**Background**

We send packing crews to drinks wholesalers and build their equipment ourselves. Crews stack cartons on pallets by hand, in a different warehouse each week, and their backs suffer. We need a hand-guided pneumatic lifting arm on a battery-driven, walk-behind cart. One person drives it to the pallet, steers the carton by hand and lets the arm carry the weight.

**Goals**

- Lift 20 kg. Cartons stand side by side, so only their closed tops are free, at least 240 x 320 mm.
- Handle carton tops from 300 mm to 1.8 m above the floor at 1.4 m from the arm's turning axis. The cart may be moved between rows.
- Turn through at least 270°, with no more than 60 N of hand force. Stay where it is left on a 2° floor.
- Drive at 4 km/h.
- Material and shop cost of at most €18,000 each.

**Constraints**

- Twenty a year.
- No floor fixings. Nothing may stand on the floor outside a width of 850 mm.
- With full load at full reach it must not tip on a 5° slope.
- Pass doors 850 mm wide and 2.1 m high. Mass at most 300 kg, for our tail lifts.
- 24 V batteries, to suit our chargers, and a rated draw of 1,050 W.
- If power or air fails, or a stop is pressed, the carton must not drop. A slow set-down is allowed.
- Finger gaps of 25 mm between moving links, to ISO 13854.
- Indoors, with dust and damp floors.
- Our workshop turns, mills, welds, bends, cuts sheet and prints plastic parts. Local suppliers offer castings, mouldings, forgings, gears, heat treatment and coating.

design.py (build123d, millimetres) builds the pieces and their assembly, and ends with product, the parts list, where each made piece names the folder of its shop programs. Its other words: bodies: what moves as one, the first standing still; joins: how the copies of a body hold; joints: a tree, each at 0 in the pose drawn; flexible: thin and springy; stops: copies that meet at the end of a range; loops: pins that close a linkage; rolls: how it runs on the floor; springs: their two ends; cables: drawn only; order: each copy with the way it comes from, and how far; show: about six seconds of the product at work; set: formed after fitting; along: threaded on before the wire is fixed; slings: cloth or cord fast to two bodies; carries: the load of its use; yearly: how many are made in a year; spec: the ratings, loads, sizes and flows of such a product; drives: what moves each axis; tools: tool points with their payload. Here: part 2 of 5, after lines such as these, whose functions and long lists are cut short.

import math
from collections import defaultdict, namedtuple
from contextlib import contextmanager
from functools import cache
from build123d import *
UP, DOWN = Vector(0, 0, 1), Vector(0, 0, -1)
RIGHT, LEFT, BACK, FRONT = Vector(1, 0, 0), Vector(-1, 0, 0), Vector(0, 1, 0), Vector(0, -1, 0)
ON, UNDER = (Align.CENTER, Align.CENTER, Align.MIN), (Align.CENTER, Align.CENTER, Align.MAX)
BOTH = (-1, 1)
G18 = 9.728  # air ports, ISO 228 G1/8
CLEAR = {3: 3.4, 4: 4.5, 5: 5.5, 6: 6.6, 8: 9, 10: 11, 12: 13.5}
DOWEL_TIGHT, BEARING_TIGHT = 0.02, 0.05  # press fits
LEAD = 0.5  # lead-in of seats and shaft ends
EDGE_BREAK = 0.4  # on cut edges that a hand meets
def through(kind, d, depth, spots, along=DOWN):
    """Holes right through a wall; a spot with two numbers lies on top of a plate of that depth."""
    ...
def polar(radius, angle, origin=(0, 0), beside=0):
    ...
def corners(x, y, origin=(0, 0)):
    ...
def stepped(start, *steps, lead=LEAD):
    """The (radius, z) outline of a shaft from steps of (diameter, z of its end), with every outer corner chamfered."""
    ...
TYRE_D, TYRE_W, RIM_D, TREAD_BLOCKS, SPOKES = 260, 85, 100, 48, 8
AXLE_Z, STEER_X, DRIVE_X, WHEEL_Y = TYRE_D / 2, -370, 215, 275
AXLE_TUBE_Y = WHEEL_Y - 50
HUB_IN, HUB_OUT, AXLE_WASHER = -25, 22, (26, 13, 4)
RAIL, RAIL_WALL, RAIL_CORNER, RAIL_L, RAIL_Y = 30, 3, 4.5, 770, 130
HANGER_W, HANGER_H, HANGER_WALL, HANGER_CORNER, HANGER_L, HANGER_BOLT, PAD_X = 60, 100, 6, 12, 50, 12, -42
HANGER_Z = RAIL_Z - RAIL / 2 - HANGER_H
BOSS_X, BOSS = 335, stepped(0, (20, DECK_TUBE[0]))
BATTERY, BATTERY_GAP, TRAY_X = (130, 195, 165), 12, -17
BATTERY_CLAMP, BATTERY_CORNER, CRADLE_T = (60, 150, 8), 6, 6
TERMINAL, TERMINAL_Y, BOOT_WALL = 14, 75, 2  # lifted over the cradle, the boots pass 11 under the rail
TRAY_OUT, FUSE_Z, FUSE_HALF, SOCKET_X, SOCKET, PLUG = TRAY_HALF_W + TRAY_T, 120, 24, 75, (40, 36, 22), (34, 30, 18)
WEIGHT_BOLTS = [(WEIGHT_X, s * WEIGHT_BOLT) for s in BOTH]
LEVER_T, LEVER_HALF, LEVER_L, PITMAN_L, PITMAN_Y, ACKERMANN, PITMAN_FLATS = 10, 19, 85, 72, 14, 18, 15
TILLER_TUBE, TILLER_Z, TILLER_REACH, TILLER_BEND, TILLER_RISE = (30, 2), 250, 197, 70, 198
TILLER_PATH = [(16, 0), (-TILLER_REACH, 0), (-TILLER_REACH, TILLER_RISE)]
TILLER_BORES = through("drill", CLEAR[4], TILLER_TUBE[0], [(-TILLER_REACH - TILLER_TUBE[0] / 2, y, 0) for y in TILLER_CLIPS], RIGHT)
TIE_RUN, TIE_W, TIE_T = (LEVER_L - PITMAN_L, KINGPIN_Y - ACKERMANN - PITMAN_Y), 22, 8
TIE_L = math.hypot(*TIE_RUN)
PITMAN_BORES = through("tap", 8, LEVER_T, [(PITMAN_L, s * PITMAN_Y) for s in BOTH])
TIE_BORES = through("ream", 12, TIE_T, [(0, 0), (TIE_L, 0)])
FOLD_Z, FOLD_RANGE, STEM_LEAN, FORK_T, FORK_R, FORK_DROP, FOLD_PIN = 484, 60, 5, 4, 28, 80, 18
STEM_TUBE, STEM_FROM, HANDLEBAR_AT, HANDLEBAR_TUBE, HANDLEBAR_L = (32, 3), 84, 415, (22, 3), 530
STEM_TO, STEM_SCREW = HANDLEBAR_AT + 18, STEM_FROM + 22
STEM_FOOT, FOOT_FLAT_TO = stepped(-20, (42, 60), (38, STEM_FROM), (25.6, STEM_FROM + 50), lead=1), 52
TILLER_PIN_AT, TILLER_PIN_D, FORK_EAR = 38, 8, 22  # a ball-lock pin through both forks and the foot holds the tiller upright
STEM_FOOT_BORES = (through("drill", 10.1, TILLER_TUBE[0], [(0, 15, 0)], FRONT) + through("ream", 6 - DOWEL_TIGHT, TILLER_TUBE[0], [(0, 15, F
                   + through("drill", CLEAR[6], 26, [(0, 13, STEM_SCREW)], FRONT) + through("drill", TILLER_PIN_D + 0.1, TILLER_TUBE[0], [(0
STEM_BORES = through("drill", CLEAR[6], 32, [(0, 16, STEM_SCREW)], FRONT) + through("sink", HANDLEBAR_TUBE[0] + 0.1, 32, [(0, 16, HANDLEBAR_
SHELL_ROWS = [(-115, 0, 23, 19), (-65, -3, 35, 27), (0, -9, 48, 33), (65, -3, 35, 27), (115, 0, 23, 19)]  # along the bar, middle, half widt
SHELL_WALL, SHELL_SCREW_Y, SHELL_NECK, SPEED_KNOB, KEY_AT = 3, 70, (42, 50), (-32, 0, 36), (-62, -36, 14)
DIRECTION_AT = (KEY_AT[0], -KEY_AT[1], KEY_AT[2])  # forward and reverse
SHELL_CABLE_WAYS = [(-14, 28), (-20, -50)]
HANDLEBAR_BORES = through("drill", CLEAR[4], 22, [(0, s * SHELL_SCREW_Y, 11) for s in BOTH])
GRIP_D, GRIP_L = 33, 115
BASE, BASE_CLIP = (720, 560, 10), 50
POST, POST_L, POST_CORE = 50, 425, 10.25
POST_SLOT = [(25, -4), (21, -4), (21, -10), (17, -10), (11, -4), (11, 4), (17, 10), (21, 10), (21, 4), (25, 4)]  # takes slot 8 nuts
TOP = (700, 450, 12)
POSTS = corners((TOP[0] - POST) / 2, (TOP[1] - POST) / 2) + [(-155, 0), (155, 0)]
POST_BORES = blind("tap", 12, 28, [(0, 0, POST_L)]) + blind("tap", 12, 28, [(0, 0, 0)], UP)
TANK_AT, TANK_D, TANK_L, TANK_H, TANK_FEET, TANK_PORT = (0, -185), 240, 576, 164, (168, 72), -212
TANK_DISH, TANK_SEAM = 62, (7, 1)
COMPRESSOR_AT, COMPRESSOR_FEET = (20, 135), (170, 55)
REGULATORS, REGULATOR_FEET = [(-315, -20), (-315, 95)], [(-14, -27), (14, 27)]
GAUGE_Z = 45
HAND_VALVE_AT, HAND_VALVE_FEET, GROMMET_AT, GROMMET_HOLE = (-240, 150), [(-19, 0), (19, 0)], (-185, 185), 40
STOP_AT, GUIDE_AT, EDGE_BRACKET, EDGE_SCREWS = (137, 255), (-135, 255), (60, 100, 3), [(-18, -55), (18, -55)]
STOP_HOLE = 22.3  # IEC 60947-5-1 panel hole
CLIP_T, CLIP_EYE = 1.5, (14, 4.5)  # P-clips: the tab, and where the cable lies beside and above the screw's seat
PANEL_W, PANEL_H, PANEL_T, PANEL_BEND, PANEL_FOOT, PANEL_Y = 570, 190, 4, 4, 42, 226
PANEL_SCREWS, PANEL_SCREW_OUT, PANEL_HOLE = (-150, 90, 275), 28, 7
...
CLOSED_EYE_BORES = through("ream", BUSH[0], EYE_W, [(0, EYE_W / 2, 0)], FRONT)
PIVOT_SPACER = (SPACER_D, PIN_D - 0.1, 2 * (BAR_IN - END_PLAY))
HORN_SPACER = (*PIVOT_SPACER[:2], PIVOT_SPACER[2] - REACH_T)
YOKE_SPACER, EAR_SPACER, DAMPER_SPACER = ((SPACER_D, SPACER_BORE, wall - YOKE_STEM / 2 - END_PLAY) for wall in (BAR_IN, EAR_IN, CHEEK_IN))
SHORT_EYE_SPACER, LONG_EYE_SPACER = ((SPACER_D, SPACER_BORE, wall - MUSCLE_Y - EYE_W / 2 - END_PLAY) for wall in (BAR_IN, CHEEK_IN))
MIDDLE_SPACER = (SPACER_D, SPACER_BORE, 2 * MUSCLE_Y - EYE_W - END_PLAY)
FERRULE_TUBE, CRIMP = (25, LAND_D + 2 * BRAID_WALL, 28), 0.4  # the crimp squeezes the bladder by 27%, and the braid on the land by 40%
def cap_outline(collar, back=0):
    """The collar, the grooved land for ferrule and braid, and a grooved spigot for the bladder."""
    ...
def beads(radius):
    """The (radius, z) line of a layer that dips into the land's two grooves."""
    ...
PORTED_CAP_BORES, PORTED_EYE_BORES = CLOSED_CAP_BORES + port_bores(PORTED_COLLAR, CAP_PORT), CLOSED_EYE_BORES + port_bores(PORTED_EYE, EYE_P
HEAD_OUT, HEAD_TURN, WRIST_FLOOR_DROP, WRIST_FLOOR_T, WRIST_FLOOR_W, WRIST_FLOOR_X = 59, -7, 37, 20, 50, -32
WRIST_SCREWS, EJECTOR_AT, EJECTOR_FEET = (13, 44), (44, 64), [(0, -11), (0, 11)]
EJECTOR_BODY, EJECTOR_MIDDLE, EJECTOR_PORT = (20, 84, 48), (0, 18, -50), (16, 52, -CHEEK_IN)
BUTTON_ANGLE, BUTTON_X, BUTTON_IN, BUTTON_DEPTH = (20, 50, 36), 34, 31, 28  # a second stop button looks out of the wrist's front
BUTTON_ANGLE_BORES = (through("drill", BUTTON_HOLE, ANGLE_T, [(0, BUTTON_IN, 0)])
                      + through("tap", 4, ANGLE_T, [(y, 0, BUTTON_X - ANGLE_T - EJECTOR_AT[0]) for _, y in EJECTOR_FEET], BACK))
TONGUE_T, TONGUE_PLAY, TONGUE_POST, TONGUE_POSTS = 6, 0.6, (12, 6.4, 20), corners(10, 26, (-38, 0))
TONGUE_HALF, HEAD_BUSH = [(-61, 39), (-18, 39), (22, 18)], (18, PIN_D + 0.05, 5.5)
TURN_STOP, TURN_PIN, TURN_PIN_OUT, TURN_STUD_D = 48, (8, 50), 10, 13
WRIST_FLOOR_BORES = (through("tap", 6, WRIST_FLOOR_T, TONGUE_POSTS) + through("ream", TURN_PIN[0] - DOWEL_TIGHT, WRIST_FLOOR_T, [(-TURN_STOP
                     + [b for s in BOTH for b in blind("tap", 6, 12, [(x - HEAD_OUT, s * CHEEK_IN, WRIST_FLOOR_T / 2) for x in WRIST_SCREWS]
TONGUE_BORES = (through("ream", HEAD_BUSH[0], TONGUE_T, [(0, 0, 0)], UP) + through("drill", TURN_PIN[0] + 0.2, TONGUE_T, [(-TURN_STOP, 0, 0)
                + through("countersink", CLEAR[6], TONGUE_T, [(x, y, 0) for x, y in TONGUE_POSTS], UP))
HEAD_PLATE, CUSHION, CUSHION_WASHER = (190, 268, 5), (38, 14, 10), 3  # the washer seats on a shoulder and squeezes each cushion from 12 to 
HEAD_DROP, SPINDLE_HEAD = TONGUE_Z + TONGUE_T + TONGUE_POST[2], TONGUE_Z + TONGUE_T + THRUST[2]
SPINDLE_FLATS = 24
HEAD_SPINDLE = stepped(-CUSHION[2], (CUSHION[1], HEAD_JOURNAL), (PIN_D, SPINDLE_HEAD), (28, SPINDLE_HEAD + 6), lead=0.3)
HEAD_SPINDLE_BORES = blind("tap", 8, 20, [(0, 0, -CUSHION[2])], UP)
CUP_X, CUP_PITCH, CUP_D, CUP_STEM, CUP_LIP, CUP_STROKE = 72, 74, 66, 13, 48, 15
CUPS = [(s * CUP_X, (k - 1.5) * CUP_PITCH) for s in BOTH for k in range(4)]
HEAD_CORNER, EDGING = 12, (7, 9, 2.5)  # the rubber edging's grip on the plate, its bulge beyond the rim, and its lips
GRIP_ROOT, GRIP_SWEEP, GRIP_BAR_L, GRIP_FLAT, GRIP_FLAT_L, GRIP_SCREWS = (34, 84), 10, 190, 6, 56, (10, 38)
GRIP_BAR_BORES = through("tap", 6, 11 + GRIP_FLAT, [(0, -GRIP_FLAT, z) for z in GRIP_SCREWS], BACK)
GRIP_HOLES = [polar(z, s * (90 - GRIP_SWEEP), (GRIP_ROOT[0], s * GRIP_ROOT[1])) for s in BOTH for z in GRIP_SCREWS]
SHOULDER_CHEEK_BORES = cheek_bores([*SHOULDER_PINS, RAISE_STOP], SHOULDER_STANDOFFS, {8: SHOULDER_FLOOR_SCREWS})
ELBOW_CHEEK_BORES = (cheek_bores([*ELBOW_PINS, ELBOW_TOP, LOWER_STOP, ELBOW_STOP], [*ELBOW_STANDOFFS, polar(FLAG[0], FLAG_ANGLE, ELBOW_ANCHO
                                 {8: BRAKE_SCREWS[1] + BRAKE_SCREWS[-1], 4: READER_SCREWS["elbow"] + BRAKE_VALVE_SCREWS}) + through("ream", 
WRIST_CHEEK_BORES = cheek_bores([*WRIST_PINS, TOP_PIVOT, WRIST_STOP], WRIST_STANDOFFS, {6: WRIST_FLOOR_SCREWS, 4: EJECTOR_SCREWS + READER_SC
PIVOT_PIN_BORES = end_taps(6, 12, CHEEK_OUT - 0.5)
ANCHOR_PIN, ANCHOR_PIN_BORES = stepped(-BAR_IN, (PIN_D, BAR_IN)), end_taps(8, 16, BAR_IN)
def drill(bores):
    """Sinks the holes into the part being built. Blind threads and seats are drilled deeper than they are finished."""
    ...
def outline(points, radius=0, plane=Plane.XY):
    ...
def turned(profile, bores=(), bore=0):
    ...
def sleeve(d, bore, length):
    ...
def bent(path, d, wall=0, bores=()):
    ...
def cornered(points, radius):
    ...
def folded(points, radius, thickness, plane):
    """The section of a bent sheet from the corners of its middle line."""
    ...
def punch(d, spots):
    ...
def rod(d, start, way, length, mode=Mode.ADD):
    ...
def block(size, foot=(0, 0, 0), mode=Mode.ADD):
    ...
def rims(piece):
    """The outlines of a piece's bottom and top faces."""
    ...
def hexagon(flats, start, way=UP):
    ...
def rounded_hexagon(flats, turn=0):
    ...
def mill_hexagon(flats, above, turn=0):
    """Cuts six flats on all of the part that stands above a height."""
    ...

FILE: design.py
def make_pitman_arm():
    half = [(-LEVER_HALF, LEVER_HALF), (44, LEVER_HALF), (60, PITMAN_Y + 12), (PITMAN_L + 12, PITMAN_Y + 12)]
    with BuildPart() as arm:
        extrude(outline([(x, -y) for x, y in half] + half[::-1], 9), LEVER_T, dir=UP)
        with BuildSketch():
            Circle(10.15)
            Rectangle(PITMAN_FLATS + 0.3, PITMAN_FLATS + 0.3, mode=Mode.INTERSECT)
        extrude(amount=LEVER_T, mode=Mode.SUBTRACT)
        drill(PITMAN_BORES)
    return arm.part


def make_tie_link():
    with BuildPart() as link:
        with BuildSketch():
            SlotCenterPoint((TIE_L / 2, 0), (TIE_L, 0), TIE_W)
        extrude(amount=TIE_T)
        drill(TIE_BORES)
    return link.part


def make_tiller_tube():
    return bent(cornered(TILLER_PATH, TILLER_BEND), *TILLER_TUBE, TILLER_BORES)


def make_tiller_fork():
    with BuildPart() as fork:
        with BuildSketch() as flat:
            Circle(FORK_R)
            Rectangle(24, FORK_DROP, align=(Align.CENTER, Align.MAX))
            fillet(flat.vertices().filter_by(lambda v: v.Y < -10), 5)
            SlotCenterPoint(polar(TILLER_PIN_AT / 2, 90 + STEM_LEAN), polar(TILLER_PIN_AT, 90 + STEM_LEAN), FORK_EAR)
            punch(TILLER_PIN_D + 0.3, [polar(TILLER_PIN_AT, 90 + STEM_LEAN)])
            punch(10.4, [(0, 0)])
            SlotArc(Edge.make_circle(FOLD_PIN, start_angle=90 + STEM_LEAN + 0.6, end_angle=90 + STEM_LEAN + FOLD_RANGE - 0.6), 6.4, mode=Mode.SUBTRACT)
        extrude(amount=FORK_T)
    return fork.part


def make_stem_foot():
    with BuildPart() as foot:
        add(turned(STEM_FOOT))
        with Locations(*[(0, s * (TILLER_TUBE[0] / 2 + 5), FOOT_FLAT_TO) for s in BOTH]):
            Box(50, 10, 80, align=UNDER, mode=Mode.SUBTRACT)
        drill(STEM_FOOT_BORES)
    return foot.part


def make_tiller_stem():
    with BuildPart() as stem:
        with BuildSketch(Plane.XY.offset(STEM_FROM)):
            Circle(STEM_TUBE[0] / 2)
            Circle(STEM_TUBE[0] / 2 - STEM_TUBE[1], mode=Mode.SUBTRACT)
        extrude(amount=STEM_TO - STEM_FROM)
        drill(STEM_BORES)
    return stem.part


def make_handlebar():
    with BuildPart() as bar:
        with BuildSketch(Plane.XZ):
            Circle(HANDLEBAR_TUBE[0] / 2)
            Circle(HANDLEBAR_TUBE[0] / 2 - HANDLEBAR_TUBE[1], mode=Mode.SUBTRACT)
        extrude(amount=HANDLEBAR_L / 2, both=True)
        drill(HANDLEBAR_BORES)
    return bar.part


def shell_body(wall):
    with BuildPart() as body:
        for y, middle, half, high in SHELL_ROWS:
            inset = math.copysign(wall, y) if abs(y) == SHELL_ROWS[-1][0] else 0
            with BuildSketch(Plane.XZ.offset(inset - y)):
                with Locations((middle, 0)):
                    RectangleRounded(2 * (half - wall), 2 * (high - wall), 0.8 * high - wall)
        loft()
    return body.part


def make_upper_tiller_shell():
    knob, switches = Vector(SPEED_KNOB), [Vector(KEY_AT), Vector(DIRECTION_AT)]
    with BuildPart() as shell:
        add(shell_body(0))
        rod(28, knob, DOWN, 24)
        for at in switches:
            rod(26, at, RIGHT, 34)
        add(shell_body(SHELL_WALL), mode=Mode.SUBTRACT)
        rod(22, knob + DOWN * SHELL_WALL, DOWN, 24, Mode.SUBTRACT)
        for at in switches:
            rod(20, at + RIGHT * SHELL_WALL, RIGHT, 34, Mode.SUBTRACT)
        split(bisect_by=Plane.XY, keep=Keep.TOP)
        for s in BOTH:
            rod(11, (0, s * SHELL_SCREW_Y, 5), UP, 20)
            rod(3.4, (0, s * SHELL_SCREW_Y, 5), UP, 18, Mode.SUBTRACT)
        rod(10.4, knob, DOWN, 5, Mode.SUBTRACT)
        for at in switches:
            rod(12.4, at, RIGHT, 5, Mode.SUBTRACT)
        Cylinder(HANDLEBAR_TUBE[0] / 2 + 0.15, HANDLEBAR_L, rotation=(90, 0, 0), mode=Mode.SUBTRACT)
    return shell.part


def make_lower_tiller_shell():
    with BuildPart() as shell:
        add(shell_body(0))
        rod(SHELL_NECK[0], (0, 0, 0), DOWN, SHELL_NECK[1])
        add(shell_body(SHELL_WALL), mode=Mode.SUBTRACT)
        split(bisect_by=Plane.XY, keep=Keep.BOTTOM)
        for s in BOTH:
            rod(14, (0, s * SHELL_SCREW_Y, -5), DOWN, 20)
            rod(CLEAR[4], (0, s * SHELL_SCREW_Y, 0), DOWN, 20, Mode.SUBTRACT)
            rod(9, (0, s * SHELL_SCREW_Y, -17), DOWN, 20, Mode.SUBTRACT)
        Hole(STEM_TUBE[0] / 2 + 0.25)
        with Locations(*SHELL_CABLE_WAYS):
            Hole(3.5)
        Cylinder(HANDLEBAR_TUBE[0] / 2 + 0.15, HANDLEBAR_L, rotation=(90, 0, 0), mode=Mode.SUBTRACT)
    return shell.part


# ======== Made pieces: frame and controls
def base_plate_blank():
    with BuildSketch() as flat:
        Rectangle(*BASE[:2])
        chamfer(flat.vertices(), BASE_CLIP)
        punch(CLEAR[12], POSTS + WEIGHT_BOLTS)
        punch(CLEAR[10] + 1, corners(BOSS_X, RAIL_Y))
        punch(GROMMET_HOLE, [BASE_GROMMET_AT])
    return flat.sketch


def make_base_plate():
    with BuildPart() as plate:
        extrude(base_plate_blank(), BASE[2])
        chamfer(rims(plate), EDGE_BREAK)
        drill(BASE_BORES)
    return plate.part


def post_section():
    with BuildSketch() as section:
        RectangleRounded(POST, POST, 3)
        with PolarLocations(0, 4):
            add(outline(POST_SLOT), mode=Mode.SUBTRACT)
        with GridLocations(35, 35, 2, 2):
            RectangleRounded(9, 9, 1.5, mode=Mode.SUBTRACT)
        punch(POST_CORE, [(0, 0)])
    return section.sketch


def make_frame_post():
    with BuildPart() as post:
        extrude(post_section(), POST_L)
        drill(POST_BORES)
    return post.part


def top_plate_blank():
    with BuildSketch() as flat:
        RectangleRounded(*TOP[:2], 3)
        punch(CLEAR[12], POSTS)
        punch(50.4, [(0, 0)])
        punch(GROMMET_HOLE, [GROMMET_AT])
    return flat.sketch


def make_top_plate():
    with BuildPart() as plate:
        extrude(top_plate_blank(), TOP[2])
        chamfer(rims(plate), EDGE_BREAK)
        drill(TOP_BORES)
    return plate.part


def make_valve_panel():
    """Its broken edges are drawn square"""
    with BuildPart() as panel:
        extrude(folded([(PANEL_H, PANEL_T / 2), (PANEL_T / 2, PANEL_T / 2), (PANEL_T / 2, PANEL_FOOT)], PANEL_BEND, PANEL_T, Plane.YZ), PANEL_W / 2, both=True)
        drill(PANEL_BORES + through("drill", PANEL_HOLE, PANEL_T, [(x, 0, PANEL_SCREW_OUT) for x in PANEL_SCREWS], BACK))
        with Locations(PANEL_GROMMET_AT):
            Hole(GROMMET_HOLE / 2)
    return panel.part


def make_controller_board():
    with BuildPart() as board:
        with BuildSketch():
            Rectangle(*BOARD[:2])
            punch(3.2, BOARD_HOLES)
        extrude(amount=BOARD[2])
    return board.part


def make_board_cover():
    length, width, height = BOARD_COVER
    with BuildPart() as cover:
        Box(length, width, height, align=ON)
        fillet(cover.edges().filter_by(Axis.Z), 5)
        with BuildSketch():
            SlotCenterPoint((0, 0), COVER_EARS[1], 14)
            punch(CLEAR[4], COVER_EARS)
        extrude(amount=UNIT_FOOT)
        with BuildSketch():
            RectangleRounded(length - 2 * COVER_WALL, width - 2 * COVER_WALL, 3)
        extrude(amount=height - COVER_WALL, mode=Mode.SUBTRACT)
        for s in BOTH:  # cable ways, which also vent it
            block((84, 10, 26), (0, s * (width / 2 - 1), UNIT_FOOT), Mode.SUBTRACT)
    return cover.part


def edge_bracket(hole):
    with BuildPart() as bracket:
        with BuildSketch():
            with Locations((0, (EDGE_BRACKET[0] - EDGE_BRACKET[1]) / 2)):
                RectangleRounded(*EDGE_BRACKET[:2], 8)
            punch(hole, [(0, 0)])
            punch(CLEAR[6], EDGE_SCREWS)
        extrude(amount=EDGE_BRACKET[2])
    return bracket.part


def make_stop_button_bracket():
    return edge_bracket(STOP_HOLE)


def make_cable_guide():
    return edge_bracket(GROMMET_HOLE)


# ======== Made pieces: swivel
def make_swivel_flange():
    with BuildPart() as flange:
        add(turned(FLANGE, FLANGE_BORES, SPINDLE_SEAT))
        chamfer(flange.edges().group_by(Axis.Z)[0].sort_by(SortBy.RADIUS)[0], LEAD)
        mill_hexagon(NECK_FLATS, NECK_H, LOBE_ANGLE)
    return flange.part


def make_swivel_spindle():
    return turned(SPINDLE, SPINDLE_BORES)


def make_drag_pad():
    """Its saddle fits the spindle, and its spigot guides the springs."""
    with BuildPart() as pad:
        add(turned(DRAG_PAD))
        rod(SPINDLE_D, (-DRAG_BORE, 0, -SPINDLE_D / 2), RIGHT, 2 * DRAG_BORE, Mode.SUBTRACT)
    return pad.part


def make_swivel_stop_ring():
    with BuildPart() as ring:
        with BuildSketch() as flat:
            Circle(RING_R)
            Rectangle(LOBE_L, LOBE_W, align=(Align.MIN, Align.CENTER))
            fillet(flat.vertices().filter_by(lambda v: v.X > 0 and abs(v.Y) > 1), 4)
            punch(PEG_SLEEVE[0], [polar(math.hypot(*SWIVEL_PEG), s * (180 - SWIVEL_RANGE)) for s in BOTH])
            add(rounded_hexagon(NECK_FLATS + 0.4), mode=Mode.SUBTRACT)
        extrude(amount=RING_T)
    return ring.part


def make_swivel_collar():
    return turned(COLLAR, bore=COLLAR_BORE)


def housing_section():
    with BuildSketch() as section:
        Rectangle(*HOUSING[:2])
        chamfer(section.vertices(), EDGE_BREAK)
    return section.sketch


def make_swivel_housing():
    with BuildPart() as housing:
        extrude(housing_section(), HOUSING[2])
        chamfer(rims(housing), EDGE_BREAK)
        Cylinder(PILOT / 2, FLOOR_T, align=UNDER)
        Hole(HOUSING_WAY / 2)
        for seat, way, bearing in ((LOW_SEAT, DOWN, LOW_TAPER), (HIGH_SEAT, UP, HIGH_TAPER)):
            rod(bearing[1] - BEARING_TIGHT, (0, 0, seat), way, 50, Mode.SUBTRACT)
            rod(bearing[1] - 2 * RING_SHOULDER, Vector(0, 0, seat) - way * 2, way, 2, Mode.SUBTRACT)
        rod(MID_SEAL[1] - BEARING_TIGHT, (0, 0, MID_SEAT), UP, HIGH_SEAT - MID_SEAT, Mode.SUBTRACT)
        mouths = housing.edges().filter_by(GeomType.CIRCLE).group_by(Axis.Z)
        chamfer(mouths[0] + mouths[-1], LEAD)
        drill(HOUSING_BORES)
    return housing.part


def make_shoulder_floor():
    """Its nose carries the front pivot between the two front bars."""
    half = [(-HOUSING[0] / 2, CHEEK_IN), (FLOOR_NOTCH, CHEEK_IN), (FLOOR_NOTCH, HOUSING[1] / 2), (FLOOR_FRONT, HOUSING[1] / 2)]
    with BuildPart() as floor:
        with BuildSketch() as flat:
            Polygon(*[(x, -y) for x, y in half], *half[::-1], align=None)
            fillet(flat.vertices().filter_by(lambda v: abs(v.X - FLOOR_NOTCH) < 1 and abs(v.Y) < BAR_IN), FLOOR_CORNER)
            punch(PILOT_D, [(0, 0)])
        extrude(amount=FLOOR_T)
        rod(PEG_SLEEVE[1] + SLEEVE_STRETCH, (*SWIVEL_PEG, 0), DOWN, PEG_SLEEVE[2])
        chamfer(floor.edges().sort_by(Axis.Z)[0], LEAD)
        drill(FLOOR_BORES)
    return floor.part


def make_anchor_ear():
    with BuildPart() as ear:
        with BuildSketch():
            with BuildLine():
                Polyline((0, EAR_R), (-EAR_REACH, EAR_R), (-EAR_REACH, -EAR_DROP), (EAR_FOOT - EAR_REACH, -EAR_DROP), polar(EAR_R, -27))
                ThreePointArc(polar(EAR_R, -27), (EAR_R, 0), (0, EAR_R))
            make_face()
        extrude(amount=EAR_T, dir=UP)
        drill(EAR_BORES)
    return ear.part


# ======== Made pieces: boom
def cheek(points, bores, ways=()):
    with BuildPart() as plate:
        extrude(outline(points, 3), CHEEK_T, dir=UP)
        for at, d in ways:
            rod(d, at, UP, CHEEK_T, Mode.SUBTRACT)
        drill(bores)
    return plate.part


def make_shoulder_cheek():
    return cheek(SHOULDER_CHEEK, SHOULDER_CHEEK_BORES)


def make_elbow_cheek():
    return cheek(ELBOW_CHEEK, ELBOW_CHEEK_BORES, [ELBOW_CABLE_WAY])


def make_wrist_cheek():
    return cheek(WRIST_CHEEK, WRIST_CHEEK_BORES)


def link_bar(length, bores, thick=None):
    with BuildPart() as bar:
        with BuildSketch():
            SlotCenterPoint((length / 2, 0), (length, 0), BAR_W)
        extrude(amount=BAR_T)
        if thick:
            block((thick[1] - thick[0], BAR_W, STRUT_T), (sum(thick) / 2, 0, 0))
        drill(bores)
    return bar.part


def make_rear_bar():
    return link_bar(LOWER_L, REAR_BAR_BORES)


def make_front_bar():
    return link_bar(LOWER_L, FRONT_BAR_BORES, STRUT_SPAN)


def make_bottom_bar():
    return link_bar(UPPER_L, BOTTOM_BAR_BORES)


def make_top_bar():
    return link_bar(UPPER_L, TOP_BAR_BORES)


def make_pivot_pin():
    return turned(PIVOT_PIN, PIVOT_PIN_BORES)


def make_anchor_pin():
    return turned(ANCHOR_PIN, ANCHOR_PIN_BORES)


def make_stub_pin():
    return turned(STUB_PIN, STUB_PIN_BORES)


def make_stop_stud():
    return turned(STOP_STUD, STOP_STUD_BORES)


def make_pivot_spacer():
    return sleeve(*PIVOT_SPACER)


def make_horn_spacer():
    return sleeve(*HORN_SPACER)


def make_yoke_spacer():
    return sleeve(*YOKE_SPACER)


def make_ear_spacer():
    return sleeve(*EAR_SPACER)


def make_damper_spacer():
    return sleeve(*DAMPER_SPACER)


def make_short_eye_spacer():
    return sleeve(*SHORT_EYE_SPACER)


def make_long_eye_spacer():
    return sleeve(*LONG_EYE_SPACER)


def make_middle_spacer():
    return sleeve(*MIDDLE_SPACER)


def make_torque_tube():
    return sleeve(*TORQUE_TUBE)


def brake_plate(thickness, brake=None, ties=()):
    """A hub for the torque tube and an arm along the bar, with a sector for the pads if it lies in a brake."""
    with BuildPart() as plate:
        with BuildSketch() as flat:
            if brake:
                radius, middle = brake.radius + BRAKE_PAD[0] / 2, brake.angle - sum(brake.swing) / 2
                half = (brake.swing[1] - brake.swing[0]) / 2 + math.degrees(BRAKE_PAD[1] / 2 / brake.radius)
                Polygon((0, 0), *[polar(2 * radius, middle + k * half) for k in (-1, 0, 1)], align=None)
                Circle(radius, mode=Mode.INTERSECT)
            Circle(SECTOR_HUB)
            Polygon((0, -SECTOR_HUB), (SECTOR_ARM, -BAR_W / 2), (SECTOR_ARM, BAR_W / 2), (0, SECTOR_HUB), align=None)
            fillet(flat.vertices().filter_by(lambda v: abs(v.X) > 1), 3)
            punch(TUBE_SEAT, [(0, 0)])
            for x in ties:
                punch(PIN_D + 1.5, [(x, 0)])
            punch(CLEAR[8], [(x, 0) for x in SECTOR_SCREWS])
        extrude(amount=thickness)
    return plate.part


def make_brake_sector():
    return brake_plate(SECTOR_T, ELBOW_BRAKE)


def make_shoulder_brake_sector():
    return brake_plate(SECTOR_T, SHOULDER_BRAKE, [LOWER_L - REAR_TIE])


def make_torque_arm():
    return brake_plate(ARM_T, ties=[LOWER_L - REAR_TIE])


def make_reach_horn():
    with BuildPart() as horn:
        with BuildSketch() as flat:
            Rectangle(HORN_ARM, BAR_W, align=(Align.MIN, Align.CENTER))
            fillet(flat.vertices(), 3)
            Circle(REACH_HUB)
            SlotCenterPoint(Vector(HORN_NOSE) / 2, HORN_NOSE, HORN_W)
        extrude(amount=REACH_T)
        drill(HORN_BORES)
    return horn.part


def make_reach_cam():
    with BuildPart() as cam:
        with BuildSketch() as flat:
            Rectangle(SECTOR_ARM, BAR_W, align=(Align.MIN, Align.CENTER))
            fillet(flat.vertices(), 3)
            Circle(REACH_HUB)
            with Locations(HEEL_AT):
                Circle(HEEL_R)
            punch(TUBE_SEAT, [(0, 0)])
        extrude(amount=REACH_T)
        drill(CAM_BORES)
    return cam.part

def angle_bracket(foot, leg, length, bores):
    with BuildPart() as bracket:
        extrude(outline([(0, 0), (leg, 0), (leg, -ANGLE_T), (ANGLE_T, -ANGLE_T), (ANGLE_T, -foot), (0, -foot)], plane=Plane.YZ), length / 2, both=True)
        drill(bores)
    return bracket.part


def make_panel_bracket():
    """Its pad lies on the bar, and its leg reaches past the bar's edge."""
    with BuildPart() as bracket:
        extrude(outline([(-ANGLE_FOOT, 0), (ANGLE_LEG, 0), (ANGLE_LEG, -ANGLE_T), (0, -ANGLE_T), (0, -BRACKET_PAD), (-ANGLE_FOOT, -BRACKET_PAD)], plane=Plane.YZ), ANGLE_L / 2, both=True)
        drill(BRACKET_BORES)
    return bracket.part


def make_wrist_button_bracket():
    return angle_bracket(*BUTTON_ANGLE, BUTTON_ANGLE_BORES)


def side_panel(length, width, corner, middle):
    with BuildPart() as panel:
        with BuildSketch() as flat:
            with Locations(middle):
                Rectangle(length, width)
            chamfer(flat.vertices(), corner)
        extrude(amount=PANEL_SHEET)
    return panel.part


def make_shoulder_cover():
    return side_panel(*SHOULDER_COVER)


def make_elbow_cover():
    return side_panel(*ELBOW_COVER)


def make_elbow_lid():
    with BuildPart() as lid:
        Box(*ELBOW_LID, PANEL_SHEET, align=ON)
        block((*LID_NOTCH, PANEL_SHEET), ((ELBOW_LID[0] - LID_NOTCH[0]) / 2, 0, 0), Mode.SUBTRACT)
    return lid.part


def make_wrist_cover():
    return side_panel(*WRIST_COVER)


def make_lower_link_cover():
    return side_panel(*LOWER_COVER)


def make_upper_link_cover():
    return side_panel(*UPPER_COVER)


# ======== Made pieces: muscles
def make_muscle_yoke():
    half = [(-YOKE_T / 2, YOKE_STEM / 2), (YOKE_BACK, YOKE_STEM / 2), (YOKE_BACK, YOKE_HALF), (YOKE_FACE, YOKE_HALF)]
    with BuildPart() as yoke:
        with BuildSketch() as flat:
            Polygon(*[(x, -y) for x, y in half], *half[::-1], align=None)
            fillet(flat.vertices().filter_by(lambda v: abs(v.X - YOKE_BACK) < 1 and abs(v.Y) < YOKE_STEM), 7)
        extrude(amount=YOKE_T / 2, both=True)
        drill(YOKE_BORES)
    return yoke.part


def make_ported_muscle_cap():
    return turned(cap_outline(PORTED_COLLAR), PORTED_CAP_BORES)


def make_closed_muscle_cap():
    return turned(cap_outline(CLOSED_COLLAR), CLOSED_CAP_BORES)


def eye_cap(collar, bores):
    with BuildPart() as cap:
        add(turned(cap_outline(collar, EYE_BACK)))
        Box(2 * CAP_D, EYE_W, 4 * (collar + CAP_SPIGOT), mode=Mode.INTERSECT)
        drill(bores)
    return cap.part


def make_ported_eye_cap():
    return eye_cap(PORTED_EYE, PORTED_EYE_BORES)


def make_closed_eye_cap():
    return eye_cap(CLOSED_EYE, CLOSED_EYE_BORES)


def make_muscle_ferrule():
    """As crimped: the wall keeps the tube's section."""
    d, bore, length = FERRULE_TUBE
    grip = bore / 2 - CRIMP
    inside = [(LAND_GROOVE / 2, 0), (LAND_GROOVE / 2, GROOVE_W), (grip, GROOVE_W), *beads(grip), (grip, length)]
    outside = [(math.sqrt(r ** 2 + (d ** 2 - bore ** 2) / 4), z) for r, z in [inside[0], (LAND_GROOVE / 2, GROOVE_W - 1), (grip, GROOVE_W + 1), *inside[3:]]]
    with BuildPart() as ferrule:
        revolve(outline(inside + outside[::-1], plane=Plane.XZ), Axis.Z)
    return ferrule.part


# ======== Made pieces: wrist and head
def make_wrist_floor():
    with BuildPart() as floor:
        block((WRIST_FLOOR_W, 2 * CHEEK_IN, WRIST_FLOOR_T), (WRIST_FLOOR_X, 0, 0))
        drill(WRIST_FLOOR_BORES)
    return floor.part


def make_head_tongue():
    with BuildPart() as tongue:
        extrude(outline([(x, -y) for x, y in TONGUE_HALF] + TONGUE_HALF[::-1], 12), TONGUE_T, dir=UP)
        drill(TONGUE_BORES)
    return tongue.part


def make_head_spindle():
    with BuildPart() as spindle:
        add(turned(HEAD_SPINDLE, HEAD_SPINDLE_BORES))
        mill_hexagon(SPINDLE_FLATS, SPINDLE_HEAD)
    return spindle.part


def make_cushion_seat():
    return sleeve(CUSHION[0], CUSHION[1] + 0.2, CUSHION_WASHER)


def make_cup_plate():
    with BuildPart() as plate:
        with BuildSketch():
            RectangleRounded(*HEAD_PLATE[:2], HEAD_CORNER)
            punch(16.5, CUPS)
            punch(CUSHION[1] + 2, [(0, 0)])
            punch(CLEAR[8], [(TURN_STOP, 0)])
            punch(CLEAR[6], GRIP_HOLES)
            with Locations((-14, -75), (-14, 75)):  # the operator sees the carton through these
                RectangleRounded(60, 60, 10, mode=Mode.SUBTRACT)
        extrude(amount=HEAD_PLATE[2])
    return plate.part


def make_grip_bar():
    with BuildPart() as bar:
        Cylinder(HANDLEBAR_TUBE[0] / 2, GRIP_BAR_L, align=ON)
        block((30, 10, GRIP_FLAT_L), (0, -GRIP_FLAT - 5, 0), Mode.SUBTRACT)
        drill(GRIP_BAR_BORES)
    return bar.part


# ======== Standard parts
HEADS = {"ISO4762": {3: (5.5, 3), 4: (7, 4), 6: (10, 6), 8: (13, 8), 10: (16, 10), 12: (18, 12)}, "ISO7380": {4: (7.6, 2.2), 6: (10.5, 3.3), 8: (14, 4.4), 10: (17.5, 5.5)}, "ISO4017": {8: (13, 5.3)}}
LOCK_NUTS = {4: (7, 3.2, 5), 6: (10, 5.2, 7), 8: (13, 6.8, 9.2), 12: (18, 10.8, 14.4)}


@cache
def screw(standard, d, length, washer=None):
    across, high = HEADS[standard][d]
    seat = washer[1] if washer else 0
    with BuildPart() as piece:
        rod(d, (0, 0, seat), DOWN, length)
        chamfer(piece.edges().sort_by(Axis.Z)[0], min(0.12 * d, 0.6))
        if washer:
            Cylinder(washer[0] / 2, seat, align=ON)
        if standard == "ISO4017":
            extrude(hexagon(across, (0, 0, seat)), high)
        else:
            rod(across, (0, 0, seat), UP, high)
            fillet(piece.edges().sort_by(Axis.Z)[-1], high * (0.85 if standard == "ISO7380" else 0.1))
            extrude(hexagon(d * (0.6 if standard == "ISO7380" else 0.8), (0, 0, seat + high)), -0.55 * high, mode=Mode.SUBTRACT)
    return piece.part


def lock_nut(d):
    flats, body, high = LOCK_NUTS[d]
    with BuildPart() as nut:
        extrude(hexagon(flats, (0, 0, 0)), body)
        with Locations((0, 0, body)):
            Cone(0.47 * flats, 0.4 * flats, high - body, align=ON)
        Hole(d / 2)
    return nut.part


def thin_nut(d, flats, high):
    with BuildPart() as nut:
        extrude(hexagon(flats, (0, 0, 0)), high)
        Hole(d / 2)
    return nut.part


def dowel(d, length):
    return turned(stepped(0, (d, length), lead=0.1 * d))


def bearing_ring(size, outer):
    bore, d, width = size
    race = bore + 0.32 * (d - bore)
    return sleeve(d, race + 0.1, width) if outer else sleeve(race, bore, width)


def flanged_bush(bore, d, length, flange, thick):
    return turned(stepped(thick - length, (d, 0), (flange, thick), lead=0.3), bore=bore)


def lip_seal(shaft, d, width):
    r, lip = d / 2, shaft / 2
    with BuildPart() as seal:
        revolve(outline([(lip + 1, 0), (r, 0), (r, width), (r - 2, width), (r - 2, 2), (lip + 2.5, 2), (lip + 2, width - 1), (lip, width - 1), (lip, width - 2)], plane=Plane.XZ), Axis.Z)
    return seal.part


def taper_cup(bore, d, width, cup_width):
    with BuildPart() as cup:
        Cylinder(d / 2, cup_width, align=ON)
        Cone(d / 2 - 5.5, d / 2 - 1.5, cup_width, align=ON, mode=Mode.SUBTRACT)
    return cup.part


def taper_cone(bore, d, width, cup_width):
    rib, rollers = bore / 2 + 3, d / 2 - 0.04
    return turned([(rib, 0), (rib, cup_width / 8), (rollers - 5, cup_width / 8), (rollers - 1.5, cup_width), (d / 2 - 5.5, cup_width + 1.5), (d / 2 - 5.5, width)], bore=bore)


def make_parking_plunger():
    with BuildPart() as body:
        add(turned(stepped(-PARK_THREAD[1], (PARK_THREAD[0], 0), (14, PARK_NECK))))
        extrude(hexagon(19, (0, 0, 0)), 8)
        block(PARK_SWITCH, (0, PARK_SWITCH[1], 2))
        Hole(3.05)
        rod(PARK_PIN + 0.06, (0, 0, 2), DOWN, 30, Mode.SUBTRACT)
    return body.part


def make_parking_pin():
    """Pulled out to its rest position."""
    knob = PARK_NECK + PARK_STROKE
    return turned(stepped(-PARK_THREAD[1], (PARK_PIN, 2), (6, knob), (16, knob + 8), (28, knob + 18), lead=1))


def make_drag_springs():
    """Four discs in series on a washer, drawn as one ring"""
    d, bore, high = DRAG_SPRINGS
    with BuildPart() as stack:
        revolve(outline([(d / 2, 0), (d / 2, high), (bore / 2, high - 0.1), (bore / 2, 0.1)], plane=Plane.XZ), Axis.Z)
    return stack.part


def make_drag_plug():
    with BuildPart() as plug:
        add(turned(stepped(0, DRAG_PLUG)))
        extrude(hexagon(19, (0, 0, DRAG_PLUG[1])), -10, mode=Mode.SUBTRACT)
    return plug.part


def make_tiller_pin():
    """Its two balls are left off"""
    return turned(stepped(-TILLER_TUBE[0] - 2 * FORK_T - 8, (TILLER_PIN_D - 0.05, 0), (14, 4), (11, 16), (18, 22), (7, 27), lead=1))


def make_p_clip():
    """The cable runs along x."""
    with BuildPart() as clip:
        block((10, CLIP_EYE[0] + 5, CLIP_T), (0, (CLIP_EYE[0] - 5) / 2, 0))
        block((10, 2 * CLIP_EYE[1], 2 * CLIP_EYE[1]), (0, CLIP_EYE[0], 0))
        fillet(clip.edges().filter_by(Axis.X).group_by(Axis.Z)[-1], CLIP_EYE[1] - 0.5)
        rod(6.2, (-5, *CLIP_EYE), RIGHT, 10, Mode.SUBTRACT)
        Hole(CLEAR[4] / 2)
    return clip.part


def make_bearing_nut():
    with BuildPart() as nut:
        Cylinder(22, 10.5, align=ON)
        with PolarLocations(22, 4):
            Box(4, 5, 30, mode=Mode.SUBTRACT)
        Hole(15)
    return nut.part


def make_spindle_cap():
    with BuildPart() as cap:
        rod(35, (0, 0, 3), DOWN, 45)
        fillet(cap.edges().sort_by(Axis.Z)[-1], 6)
        rod(27.2, (0, 0, 0), DOWN, 45, Mode.SUBTRACT)
    return cap.part


def make_shoulder_screw():
    with BuildPart() as piece:
        add(turned(stepped(-23, (8, -10), (9.97, 0), (16, 7))))
        extrude(hexagon(5, (0, 0, 7)), -4, mode=Mode.SUBTRACT)
    return piece.part


def countersunk_screw(d, length):
    with BuildPart() as piece:
        add(turned([(0.4 * d, -length), (d / 2, 0.1 * d - length), (d / 2, -0.62 * d), (1.12 * d, 0)]))
        extrude(hexagon(2 * d / 3, (0, 0, 0)), -0.4 * d, mode=Mode.SUBTRACT)
    return piece.part


def standoff(d, flats, length, stud):
    with BuildPart() as post:
        extrude(hexagon(flats, (0, 0, 0)), length)
        Cylinder(d / 2, stud, align=UNDER)
        rod(d, (0, 0, length), DOWN, 2 * d, Mode.SUBTRACT)
    return post.part


def round_plug(d, wall):
    return turned(stepped(-10, (1.03 * (d - 2 * wall), 0), (d, 3)))


def make_rail_plug():
    with BuildPart() as plug:
        for inset, length in ((0, 4), (RAIL_WALL, -12)):
            with BuildSketch():
                RectangleRounded(RAIL - 2 * inset, RAIL - 2 * inset, RAIL_CORNER - inset)
            extrude(amount=length)
    return plug.part


def make_pot_magnet():
    return turned(stepped(-6, (4, 0), MAGNET, lead=0.3))


def make_magnet_disc():
    """Its rim sits over the magnet and carries the panel's weight."""
    with BuildPart() as disc:
        rod(MAGNET_DISC[0], (0, 0, MAGNET_DISC[1]), DOWN, 3)
        rod(MAGNET[0] + 0.1, (0, 0, 0), DOWN, 2, Mode.SUBTRACT)
    return disc.part


def make_snap_bush():
    return turned(stepped(-13, (GROMMET_HOLE, 0), (46, 2)), bore=36)


def make_tube_clip():
    with BuildPart() as clip:
        Box(20, 18, 18, align=ON)
        fillet(clip.edges().filter_by(Axis.X).group_by(Axis.Z)[-1], 2)
        block((20, 15, 15), (0, 0, 1.5), Mode.SUBTRACT)
    return clip.part


# ======== Bought units: cart
def make_tyre():
    r, seat, half = TYRE_D / 2, RIM_D / 2, TYRE_W / 2
    with BuildPart() as tyre:
        with BuildSketch(Plane.XZ):
            with BuildLine():
                Polyline((seat + 12, -30), (seat, -30), (seat, 30), (seat + 12, 30))
                for s in BOTH:
                    ThreePointArc((seat + 12, 30 * s), (92, half * s), (r - 6, 30 * s))
                ThreePointArc((r - 6, -30), (r, 0), (r - 6, 30))
            make_face()
            with Locations((90, 0)):
                Ellipse(32, 36, mode=Mode.SUBTRACT)
            with Locations(*[(r - abs(z) / 8, z) for z in (-20, -7, 7, 20)]):
                Rectangle(6, 3, mode=Mode.SUBTRACT)
        revolve(axis=Axis.Z)
        with PolarLocations(0, TREAD_BLOCKS):
            with Locations(*[Location((r - 7, 0, 31 * s), (0, 46 * s, 0)) for s in BOTH]):
                Box(40, 5, 11, mode=Mode.SUBTRACT)
    return tyre.part


RIM_BOLTS = [polar(41.5, 22.5 + 90 * k) for k in range(4)]


def make_wheel_rim():
    """The outer half of the split rim, with its curved spokes and four bolts."""
    seat = RIM_D / 2
    with BuildPart() as rim:
        add(turned([(seat, 4), (seat, 30), (seat + 12, 30), (seat + 12, 36), (seat + 9, 37), (seat - 4, 32)], bore=RIM_D - 8))
        with BuildPart(mode=Mode.PRIVATE) as spoke:
            with BuildSketch(Plane.XZ):
                with BuildLine():
                    Polyline((24.2, HUB_OUT), (24.2, 4), (seat - 3, 4), (seat - 3, 30))
                    ThreePointArc((seat - 3, 30), (35, 17), (24.2, HUB_OUT))
                make_face()
            extrude(amount=1.5, both=True)
        with PolarLocations(0, SPOKES):
            add(spoke.part)
        for x, y in RIM_BOLTS:
            extrude(hexagon(10, (x, y, 4)), 6)
            rod(6, (x, y, 4), DOWN, 6)
    return rim.part


def wheel_disc(keyed):
    """The inner half of the split rim, with its hub: keyed for 6 x 6 (DIN 6885), or bored for two 6004."""
    seat = RIM_D / 2
    with BuildPart() as disc:
        add(turned([(24, HUB_IN), (24, -2), (seat - 4, -2), (seat - 4, -34), (seat + 12, -34), (seat + 12, -30), (seat, -30), (seat, 4), (24, 4), (24, HUB_OUT)], bore=20.04 if keyed else 37))
        with Locations(*RIM_BOLTS):
            Hole(3)
        if keyed:
            block((6, 6.04, 60), (10, 0, -30), Mode.SUBTRACT)
        else:
            rod(41.97, (0, 0, HUB_IN), UP, 12, Mode.SUBTRACT)
            rod(41.97, (0, 0, HUB_OUT), DOWN, 12, Mode.SUBTRACT)
    return disc.part


def make_transaxle():
    """Two gear motors back to back, one for each half shaft, and each with a brake of its own."""
    pad = HANGER_Z - AXLE_Z
    with BuildPart() as axle:
        rod(124, (0, -55, 0), BACK, 110)
        rod(96, (78, -55, 48), BACK, 110)
        rod(40, (0, -AXLE_TUBE_Y, 0), BACK, 2 * AXLE_TUBE_Y)
        for s in BOTH:
            rod(80, (78, s * 55, 48), BACK * s, 115)
            rod(70, (78, s * 170, 48), BACK * s, 32)
            block((80, 5, 14), (108, s * 204.5, 41))  # this lever lifts the brake, so that the cart can be pushed
            block((30, HANGER_L, pad), (0, s * RAIL_Y, 0))
            block((70, HANGER_L, 10), (PAD_X + 8, s * RAIL_Y, pad - 10))
            drill(through("drill", CLEAR[8], 10, [(PAD_X, s * RAIL_Y + k * HANGER_BOLT, pad) for k in BOTH]))
            rod(20.06, (0, s * AXLE_TUBE_Y, 0), FRONT * s, 61, Mode.SUBTRACT)
    return axle.part


def make_parallel_key():
    with BuildPart() as key:
        with BuildSketch(Plane.YZ.offset(6.5)):
            SlotOverall(32, 6, rotation=90)
        extrude(amount=6)
    return key.part


def make_half_shaft():
    with BuildPart() as shaft:
        add(turned(stepped(-110, (20, -49.8), (26, HUB_IN), (20, HUB_OUT - 2), (12, 42))))
        add(make_parallel_key(), mode=Mode.SUBTRACT)
    return shaft.part


def make_battery():
    with BuildPart() as battery:
        Box(*BATTERY, align=ON)
        fillet(battery.edges().filter_by(Axis.Z), BATTERY_CORNER)
        for s in BOTH:
            block((TERMINAL, TERMINAL, TERMINAL), (0, s * TERMINAL_Y, BATTERY[2]))
        with BuildSketch(Plane.YZ.offset(BATTERY[0] / 2)):  # the webbing loop by which it is pulled out
            with Locations((0, BATTERY[2] / 2)):
                SlotOverall(140, 110, rotation=90)
                SlotOverall(100, 70, rotation=90, mode=Mode.SUBTRACT)
        extrude(amount=2)
    return battery.part


def make_terminal_boot():
    with BuildPart() as boot:
        block((TERMINAL + 2 * BOOT_WALL, TERMINAL + 2 * BOOT_WALL, TERMINAL + BOOT_WALL))
        fillet(boot.edges().group_by(Axis.Z)[-1], BOOT_WALL)
        block((TERMINAL - 0.4, TERMINAL - 0.4, TERMINAL), mode=Mode.SUBTRACT)
    return boot.part


def make_battery_plug():
    with BuildPart() as plug:
        block(PLUG, ((SOCKET[0] + PLUG[0]) / 2, 0, (SOCKET[2] - PLUG[2]) / 2))
        fillet(plug.edges().filter_by(Axis.X), 3)
    return plug.part


def fold_knob(stud):
    with BuildPart() as knob:
        add(turned([(12, 0), (12, 3), (25, 5), (26, 22), (22, 28), (15, 28), (12, 24)]))
        with PolarLocations(28.5, 10):
            Hole(4.5)
        if stud:
            rod(10, (0, 0, 0), DOWN, stud)
        else:
            rod(10, (0, 0, 0), UP, 18, Mode.SUBTRACT)
    return knob.part


def make_grip():
    ribs = [step for z in range(12, GRIP_L - 12, 10) for step in ((GRIP_D - 2, z), (GRIP_D, z + 8))]
    with BuildPart() as grip:
        add(turned(stepped(0, (GRIP_D + 3, 6), *ribs, (GRIP_D - 2, GRIP_L - 4), (GRIP_D + 1, GRIP_L), lead=1)))
        rod(HANDLEBAR_TUBE[0] - 0.7, (0, 0, 0), UP, GRIP_L - 5, Mode.SUBTRACT)
        Hole(1.5)
    return grip.part


def make_lever_switch():
    """Clamp, switch box and blade, for a 22 mm bar along z."""
    with BuildPart() as lever:
        Cylinder(16, 16, align=ON)
        block((30, 18, 22), (26, 0, -3))
        extrude(outline([(30, 16), (40, 16), (40, 40), (48, 85), (55, 104), (47, 107), (41, 86), (33, 42)], 2, Plane.XZ), 5, both=True)
        Hole(HANDLEBAR_TUBE[0] / 2)
    return lever.part


def make_lift_rocker():
    """Clamp, sensor box and thumb paddle, for a 22 mm bar along z."""
    with BuildPart() as rocker:
        Cylinder(16, 16, align=ON)
        block((20, 18, 22), (21, 0, -3))
        extrude(outline([(30, -11), (38, -13), (35, 0), (38, 13), (30, 11)], 1), 16, dir=UP)
        Hole(HANDLEBAR_TUBE[0] / 2)
    return rocker.part


def make_speed_dial():
    return turned(stepped(-16, (9, -10), (10, 0), (24, 3), (28, 16), lead=1))


def make_key_switch():
    with BuildPart() as switch:
        add(turned(stepped(-22, (11, -10), (12, 0), (17, 4))))
        block((7, 2, 10), (0, 0, 4))
        rod(24, (0, -1, 24), BACK, 2)
        rod(5, (0, -1, 30), BACK, 2, Mode.SUBTRACT)
    return switch.part


def make_direction_switch():
    return turned(stepped(-22, (11, -10), (12, 0), (17, 4), (4, 12), (6, 22)))


# ======== Bought units: air supply
def vessel(d, length, dish, wall, height):
    """A lying pressure vessel with elliptical ends."""
    with BuildPart() as shell:
        for inset, mode in ((0, Mode.ADD), (wall, Mode.SUBTRACT)):
            with BuildSketch(Plane.XY.offset(height)):
                Rectangle(length - 2 * dish, d - 2 * inset)
                with GridLocations(length - 2 * dish, 0, 2, 1):
                    Ellipse(dish - inset, d / 2 - inset)
                Rectangle(length, d, align=(Align.CENTER, Align.MIN), mode=Mode.INTERSECT)
            revolve(axis=Axis((0, 0, height), RIGHT), mode=mode)
    return shell.part


def saddles(feet, d, height, width, foot):
    with BuildPart() as stand:
        for s in BOTH:
            block((width, 2 * feet[1] + 30, height - foot), (s * feet[0], 0, foot))
            block((width, 2 * feet[1] + 24, height), (s * feet[0], 0, foot + 3), Mode.SUBTRACT)
        rod(d - 1, (-300, 0, height), RIGHT, 600, Mode.SUBTRACT)
    return stand.part


def make_air_tank():
    top = TANK_H + TANK_D / 2
    with BuildPart() as tank:
        add(vessel(TANK_D, TANK_L, TANK_DISH, 2, TANK_H))
        with BuildSketch(Plane.XY.offset(TANK_H)):  # the weld seams of the two ends
            with Locations(*[(s * (TANK_L / 2 - TANK_DISH - TANK_SEAM[0]), TANK_D / 2) for s in BOTH]):
                Trapezoid(TANK_SEAM[0] + 2 * TANK_SEAM[1], 2 * TANK_SEAM[1], 45)
        revolve(axis=Axis((0, 0, TANK_H), RIGHT))
        add(saddles(TANK_FEET, TANK_D, TANK_H, 44, 20))
        extrude(folded([(-57, top - 1), (-57, top + 46), (57, top + 46), (57, top - 1)], 10, 5, Plane.XZ), 9, both=True)
        rod(28, (TANK_L / 2 - 1.5, 0, TANK_H), RIGHT, 9)
        rod(26, (TANK_PORT, 0, top - 1.5), UP, 9.5)
        rod(10, (TANK_PORT, 0, top - 5), UP, 20, Mode.SUBTRACT)
    return tank.part


def make_rubber_foot():
    with BuildPart() as foot:
        Cone(15, 19, 20, align=ON)
        rod(8, (0, 0, 0), UP, 14, Mode.SUBTRACT)
    return foot.part


def make_tank_manifold():
    """Brass cross with the inlet coupler at the back, two outlets and the safety valve."""
    with BuildPart() as cross:
        extrude(hexagon(20, (0, 0, 0)), 32)
        rod(16, (0, -48, 20), BACK, 140)
        for y, flats, length in ((-38, 19, 12), (18, 19, 10), (40, 23, 36)):
            extrude(hexagon(flats, (0, y, 20), BACK), length)
        rod(13, (-26, 0, 20), RIGHT, 52)
        rod(12, (0, 0, 32), UP, 16)
    return cross.part


def make_gauge():
    with BuildPart() as gauge:
        Cylinder(21, 25, align=ON)
        fillet(gauge.edges().sort_by(Axis.Z)[0], 3)
        rod(39, (0, 0, 25), DOWN, 2, Mode.SUBTRACT)
    return gauge.part


def make_gauge_dial():
    with BuildPart() as dial:
        Cylinder(19.5, 1.2, align=ON)
        with Locations((0, 0, 1.2)):
            with PolarLocations(16, 11, -45, 297):
                Box(4, 0.8, 0.8, mode=Mode.SUBTRACT)
        block((1.4, 19, 0.7), (0, 4, 1.2))
    return dial.part


def make_compressor_receiver():
    with BuildPart() as receiver:
        add(vessel(160, 530, 40, 2, 104))
        add(saddles(COMPRESSOR_FEET, 160, 104, 36, 20))
        block((240, 14, 4), (-40, 0, 183))
        block((260, 110, 3), (-40, 0, 187))
        rod(18, (205, 0, 183), UP, 47)
    return receiver.part


def make_compressor_motor():
    with BuildPart() as motor:
        rod(110, (-85, 0, 249), RIGHT, 150)
        block((120, 70, 20), (-10, 0, 190))
        for x in (-68, 48):
            block((16, 44, 40), (x, 0, 298))
    return motor.part


def make_compressor_pump():
    with BuildPart() as pump:
        rod(116, (-85, 0, 249), LEFT, 14)
        block((72, 84, 166), (-135, 0, 190))
        for z in range(206, 350, 12):
            block((76, 100, 4), (-139, 0, z))
    return pump.part


def make_compressor_end_bell():
    with BuildPart() as bell:
        Cylinder(55, 40, align=ON)
        fillet(bell.edges().sort_by(Axis.Z)[-1], 12)
        rod(30, (0, -62, 18), BACK, 124)
        for s in BOTH:
            rod(20, (0, s * 62, 18), FRONT * s, 4, Mode.SUBTRACT)
    return bell.part


def make_pressure_switch():
    with BuildPart() as switch:
        block((58, 70, 72), (0, 0, 18))
        fillet(switch.edges().filter_by(Axis.Y), 6)
        extrude(hexagon(26, (0, 0, 0)), 18)
        rod(13, (-25, 0, 8), RIGHT, 165)
        rod(15, (0, 0, 8), FRONT, 50)
        rod(15, (142, 0, 16), DOWN, 28)
    return switch.part


def make_line_filter():
    return turned(stepped(-24, (11, -16), (15, 16), (11, 24)), bore=4)


def make_regulator():
    """The knob points along -x, the ports lie along y, the gauge stands on top."""
    with BuildPart() as regulator:
        block((40, 40, 40), (0, 0, 0))
        chamfer(regulator.edges().filter_by(Axis.X).group_by(Axis.Z)[-1], 6)
        block((42, 68, UNIT_FOOT))
        rod(13, (0, -36, 24), BACK, 72)
        extrude(hexagon(12, (0, 0, 40)), GAUGE_Z - 40)
        rod(34, (-20, 0, 22), LEFT, 10)
        drill(through("drill", CLEAR[6], UNIT_FOOT, REGULATOR_FEET))
    return regulator.part


def make_regulator_knob():
    with BuildPart() as knob:
        add(turned(stepped(0, (28, 18), (32, 46), lead=2)))
        with Locations((0, 0, 22)):
            with PolarLocations(17, 10):
                Cylinder(2, 30, align=ON, mode=Mode.SUBTRACT)
    return knob.part


def make_hand_valve():
    with BuildPart() as valve:
        block((22, 30, 26))
        block((52, 16, UNIT_FOOT))
        rod(14, (0, -26, 14), BACK, 52)
        drill(through("drill", CLEAR[6], UNIT_FOOT, HAND_VALVE_FEET))
        rod(8, (0, 0, 26), DOWN, 8, Mode.SUBTRACT)
    return valve.part


def make_hand_valve_knob():
    with BuildPart() as knob:
        block((10, 38, 18))
        fillet(knob.edges().filter_by(Axis.Z), 4)
        Cylinder(12.5, 9, align=ON)
        Cylinder(4, 8, align=UNDER)
    return knob.part


def panel_unit(name, size, towers=()):
    return boxed_unit(PANEL_UNITS[name][1], size, towers)


def boxed_unit(half, size, towers=()):
    """A box on a foot with two screw holes; towers are its coils, plugs or handle."""
    with BuildPart() as unit:
        Box(*size, align=ON)
        fillet(unit.edges().filter_by(Axis.Z), 3)
        block((16, 2 * half + 12, UNIT_FOOT))
        for x, y, *tower in towers:
            block(tower, (x, y, size[2]))
        drill(through("drill", CLEAR[4], UNIT_FOOT, [(0, -half), (0, half)]))
    return unit.part


def make_cord_grip():
    with BuildPart() as grip:
        add(boxed_unit(CORD_GRIP_HALF, (16, 13, 21)))
        rod(6, (-8, 0, 16), RIGHT, 16, Mode.SUBTRACT)
    return grip.part


def make_tank_pressure_sensor():
    with BuildPart() as sensor:
        add(boxed_unit(DECK_UNITS["Tank pressure sensor"][1], (24, 28, 52)))
        rod(14, (0, -17, 30), BACK, 34)
    return sensor.part


def make_wrist_stop_button():
    return turned(stepped(-BUTTON_DEPTH, (15, -12), (16, 0), (22, 6), (14, 10), (29, 20)))


def make_stop_button():
    with BuildPart() as button:
        add(turned(stepped(-47, (21, -13), (22, 0), (29.5, 11), (18, 20), (40, 36))))
        fillet(button.edges().sort_by(Axis.Z)[-1], 0.5)
    return button.part


# ======== Bought units: boom and head
def muscle_layer(length, inside, wall, start, beaded=False):
    """Bladder or braid, at the middle of its swelling."""
    neck, belly = MUSCLE_BORE / 2 + inside, MUSCLE_D / 2 - BLADDER_WALL - BRAID_WALL + inside
    a, b = CAP_SPIGOT, CAP_SPIGOT + MUSCLE_SWELL
    with BuildPart() as layer:
        with BuildSketch(Plane.XZ):
            with BuildLine():
                for t in (0, wall):
                    Line((belly + t, b), (belly + t, length - b))
                    for end, way in ((0, 1), (length, -1)):
                        Polyline(*[(r, end + way * z) for r, z in [(neck + t, start), *beads(neck + t) * beaded, (neck + t, a)]])
                        TangentArc((belly + t, end + way * b), (neck + t, end + way * a), tangent=(0, -way))
                for end in (start, length - start):
                    Line((neck, end), (neck + wall, end))
            make_face()
        revolve(axis=Axis.Z)
    return layer.part


def muscle_bladder(length):
    return muscle_layer(length, 0, BLADDER_WALL, LAND_L)


def muscle_braid(length):
    return muscle_layer(length, BLADDER_WALL, BRAID_WALL, BRAID_FROM, beaded=True)


def air_fitting(ports, high=FITTING_H, reach=18):
    """A G1/8 push-in fitting for 6 mm tube, with a port toward each of the ways given."""
    with BuildPart() as fitting:
        extrude(hexagon(13, (0, 0, 0)), 5)
        Cylinder(G18 / 2, 6, align=UNDER)
        Cylinder(6.2, high + 6, align=ON)
        for port in ports:
            rod(11.5, (0, 0, high), port, reach)
        for port in ports:
            rod(6, (0, 0, high), port, reach, Mode.SUBTRACT)
        rod(4.2, (0, 0, -6), UP, high + 6, Mode.SUBTRACT)
    return fitting.part


def make_brake_calliper():
    """The pads' middle lies under the origin, and the cheek at z = 0."""
    disc = SECTOR_OUT - CHEEK_IN
    with BuildPart() as calliper:
        block((48, 44, 40), (11, 0, -40))
        block((BRAKE_PAD[0] + 4, 44, SECTOR_T + 4), (0, 0, disc - SECTOR_T - 2), Mode.SUBTRACT)
        for z in (disc + 0.5, disc - SECTOR_T - 2):
            block((*BRAKE_PAD, 1.5), (0, 0, z))
        rod(56, (BRAKE_PORT[0], 0, -40), DOWN, 38)
        rod(10, BRAKE_PORT, BACK, 12)
        drill(through("drill", 8, 16, [(x, y, 0) for x, y in BRAKE_FEET]))
    return calliper.part


def make_brake_valve():
    with BuildPart() as valve:
        Box(*BRAKE_VALVE, align=UNDER)
        fillet(valve.edges().filter_by(Axis.Z), 3)
        block((BRAKE_COIL,) * 3, ((BRAKE_VALVE[0] + BRAKE_COIL) / 2, 0, -(BRAKE_VALVE[2] + BRAKE_COIL) / 2))
        rod(14, (0, -BRAKE_VALVE[1] / 2, -BRAKE_VALVE[2] / 2), FRONT, 20)
        drill(through("drill", 4, 8, [(x, y, 0) for x, y in BRAKE_VALVE_FEET]))
    return valve.part


def make_encoder_reader():
    with BuildPart() as reader:
        block((READER[0], 26, 12), (READER_AT, 0, -12))
        block(READER, (READER_AT, 0, -READER[2]))
        drill(through("drill", 4, 8, [(x, y, 0) for x, y in READER_FEET]))
    return reader.part


def load_pin(grip):
    with BuildPart() as pin:
        add(turned(stepped(-grip - 1, (PIN_D - 0.03, 0), LOAD_PIN_HEAD)))
        with BuildSketch():
            SlotCenterPoint((FLAG[0] / 2, 0), (FLAG[0], 0), FLAG[1])
            punch(CLEAR[4], [(FLAG[0], 0)])
        extrude(amount=FLAG[2])
    return pin.part


def damper_half(*steps, bore=0):
    """An eye about z, and steps of (diameter, end) along x."""
    with BuildPart() as half:
        Cylinder(DAMPER_EYE[0] / 2, DAMPER_EYE[1])
        revolve(outline([(0, 0), *[(x, r) for r, x in stepped(0, *steps)], (steps[-1][1], 0)]), Axis.X)
        Cylinder(BUSH[1] / 2, DAMPER_EYE[1], mode=Mode.SUBTRACT)
        if bore:
            rod(bore, (steps[0][1] + 5, 0, 0), RIGHT, steps[-1][1], Mode.SUBTRACT)
    return half.part


def make_damper_tube():
    d, start, end = DAMPER_TUBE
    return damper_half((14, start), (d, end), bore=DAMPER_ROD[0] + 0.06)


def make_damper_rod():
    return damper_half(DAMPER_ROD)


def make_ejector():
    """Its narrow foot reaches the cheek between the bars."""
    with BuildPart() as ejector:
        with Locations(EJECTOR_MIDDLE):
            Box(*EJECTOR_BODY)
        fillet(ejector.edges().filter_by(Axis.Y), 2)
        Box(16, 34, 30, align=UNDER)
        rod(15, EJECTOR_PORT, LEFT, 10)
        rod(16, EJECTOR_MIDDLE, FRONT, EJECTOR_BODY[1] / 2 + 14)
        drill(through("drill", 4, 10, [(x, y, 0) for x, y in EJECTOR_FEET]))
    return ejector.part


def union_tee(branch):
    with BuildPart() as tee:
        rod(branch + 5, (0, 0, 0), UP, 22)
        rod(branch + 6, (0, -18, 0), BACK, 36)
        rod(branch - 2.5, (0, 0, -2.5), UP, 25, Mode.SUBTRACT)
        rod(4, (0, -18, 0), BACK, 36, Mode.SUBTRACT)
        for s in BOTH if branch == 6 else ():
            rod(6, (0, 18 * s, 0), FRONT * s, 12, Mode.SUBTRACT)
    return tee.part


def make_cup_stem():
    with BuildPart() as stem:
        extrude(hexagon(24, (0, 0, 0)), -6)
        add(turned(stepped(CUP_STROKE - CUP_LIP, (26, -14), (30, -8), (42, -6), (16, CUP_STEM))))
        block((30, 4, 3), (0, 0, CUP_STROKE - CUP_LIP), Mode.SUBTRACT)  # the vacuum passes the seated support by this slot
        rod(G18, (0, 0, CUP_STEM), DOWN, 8, Mode.SUBTRACT)
        Hole(3)
    return stem.part
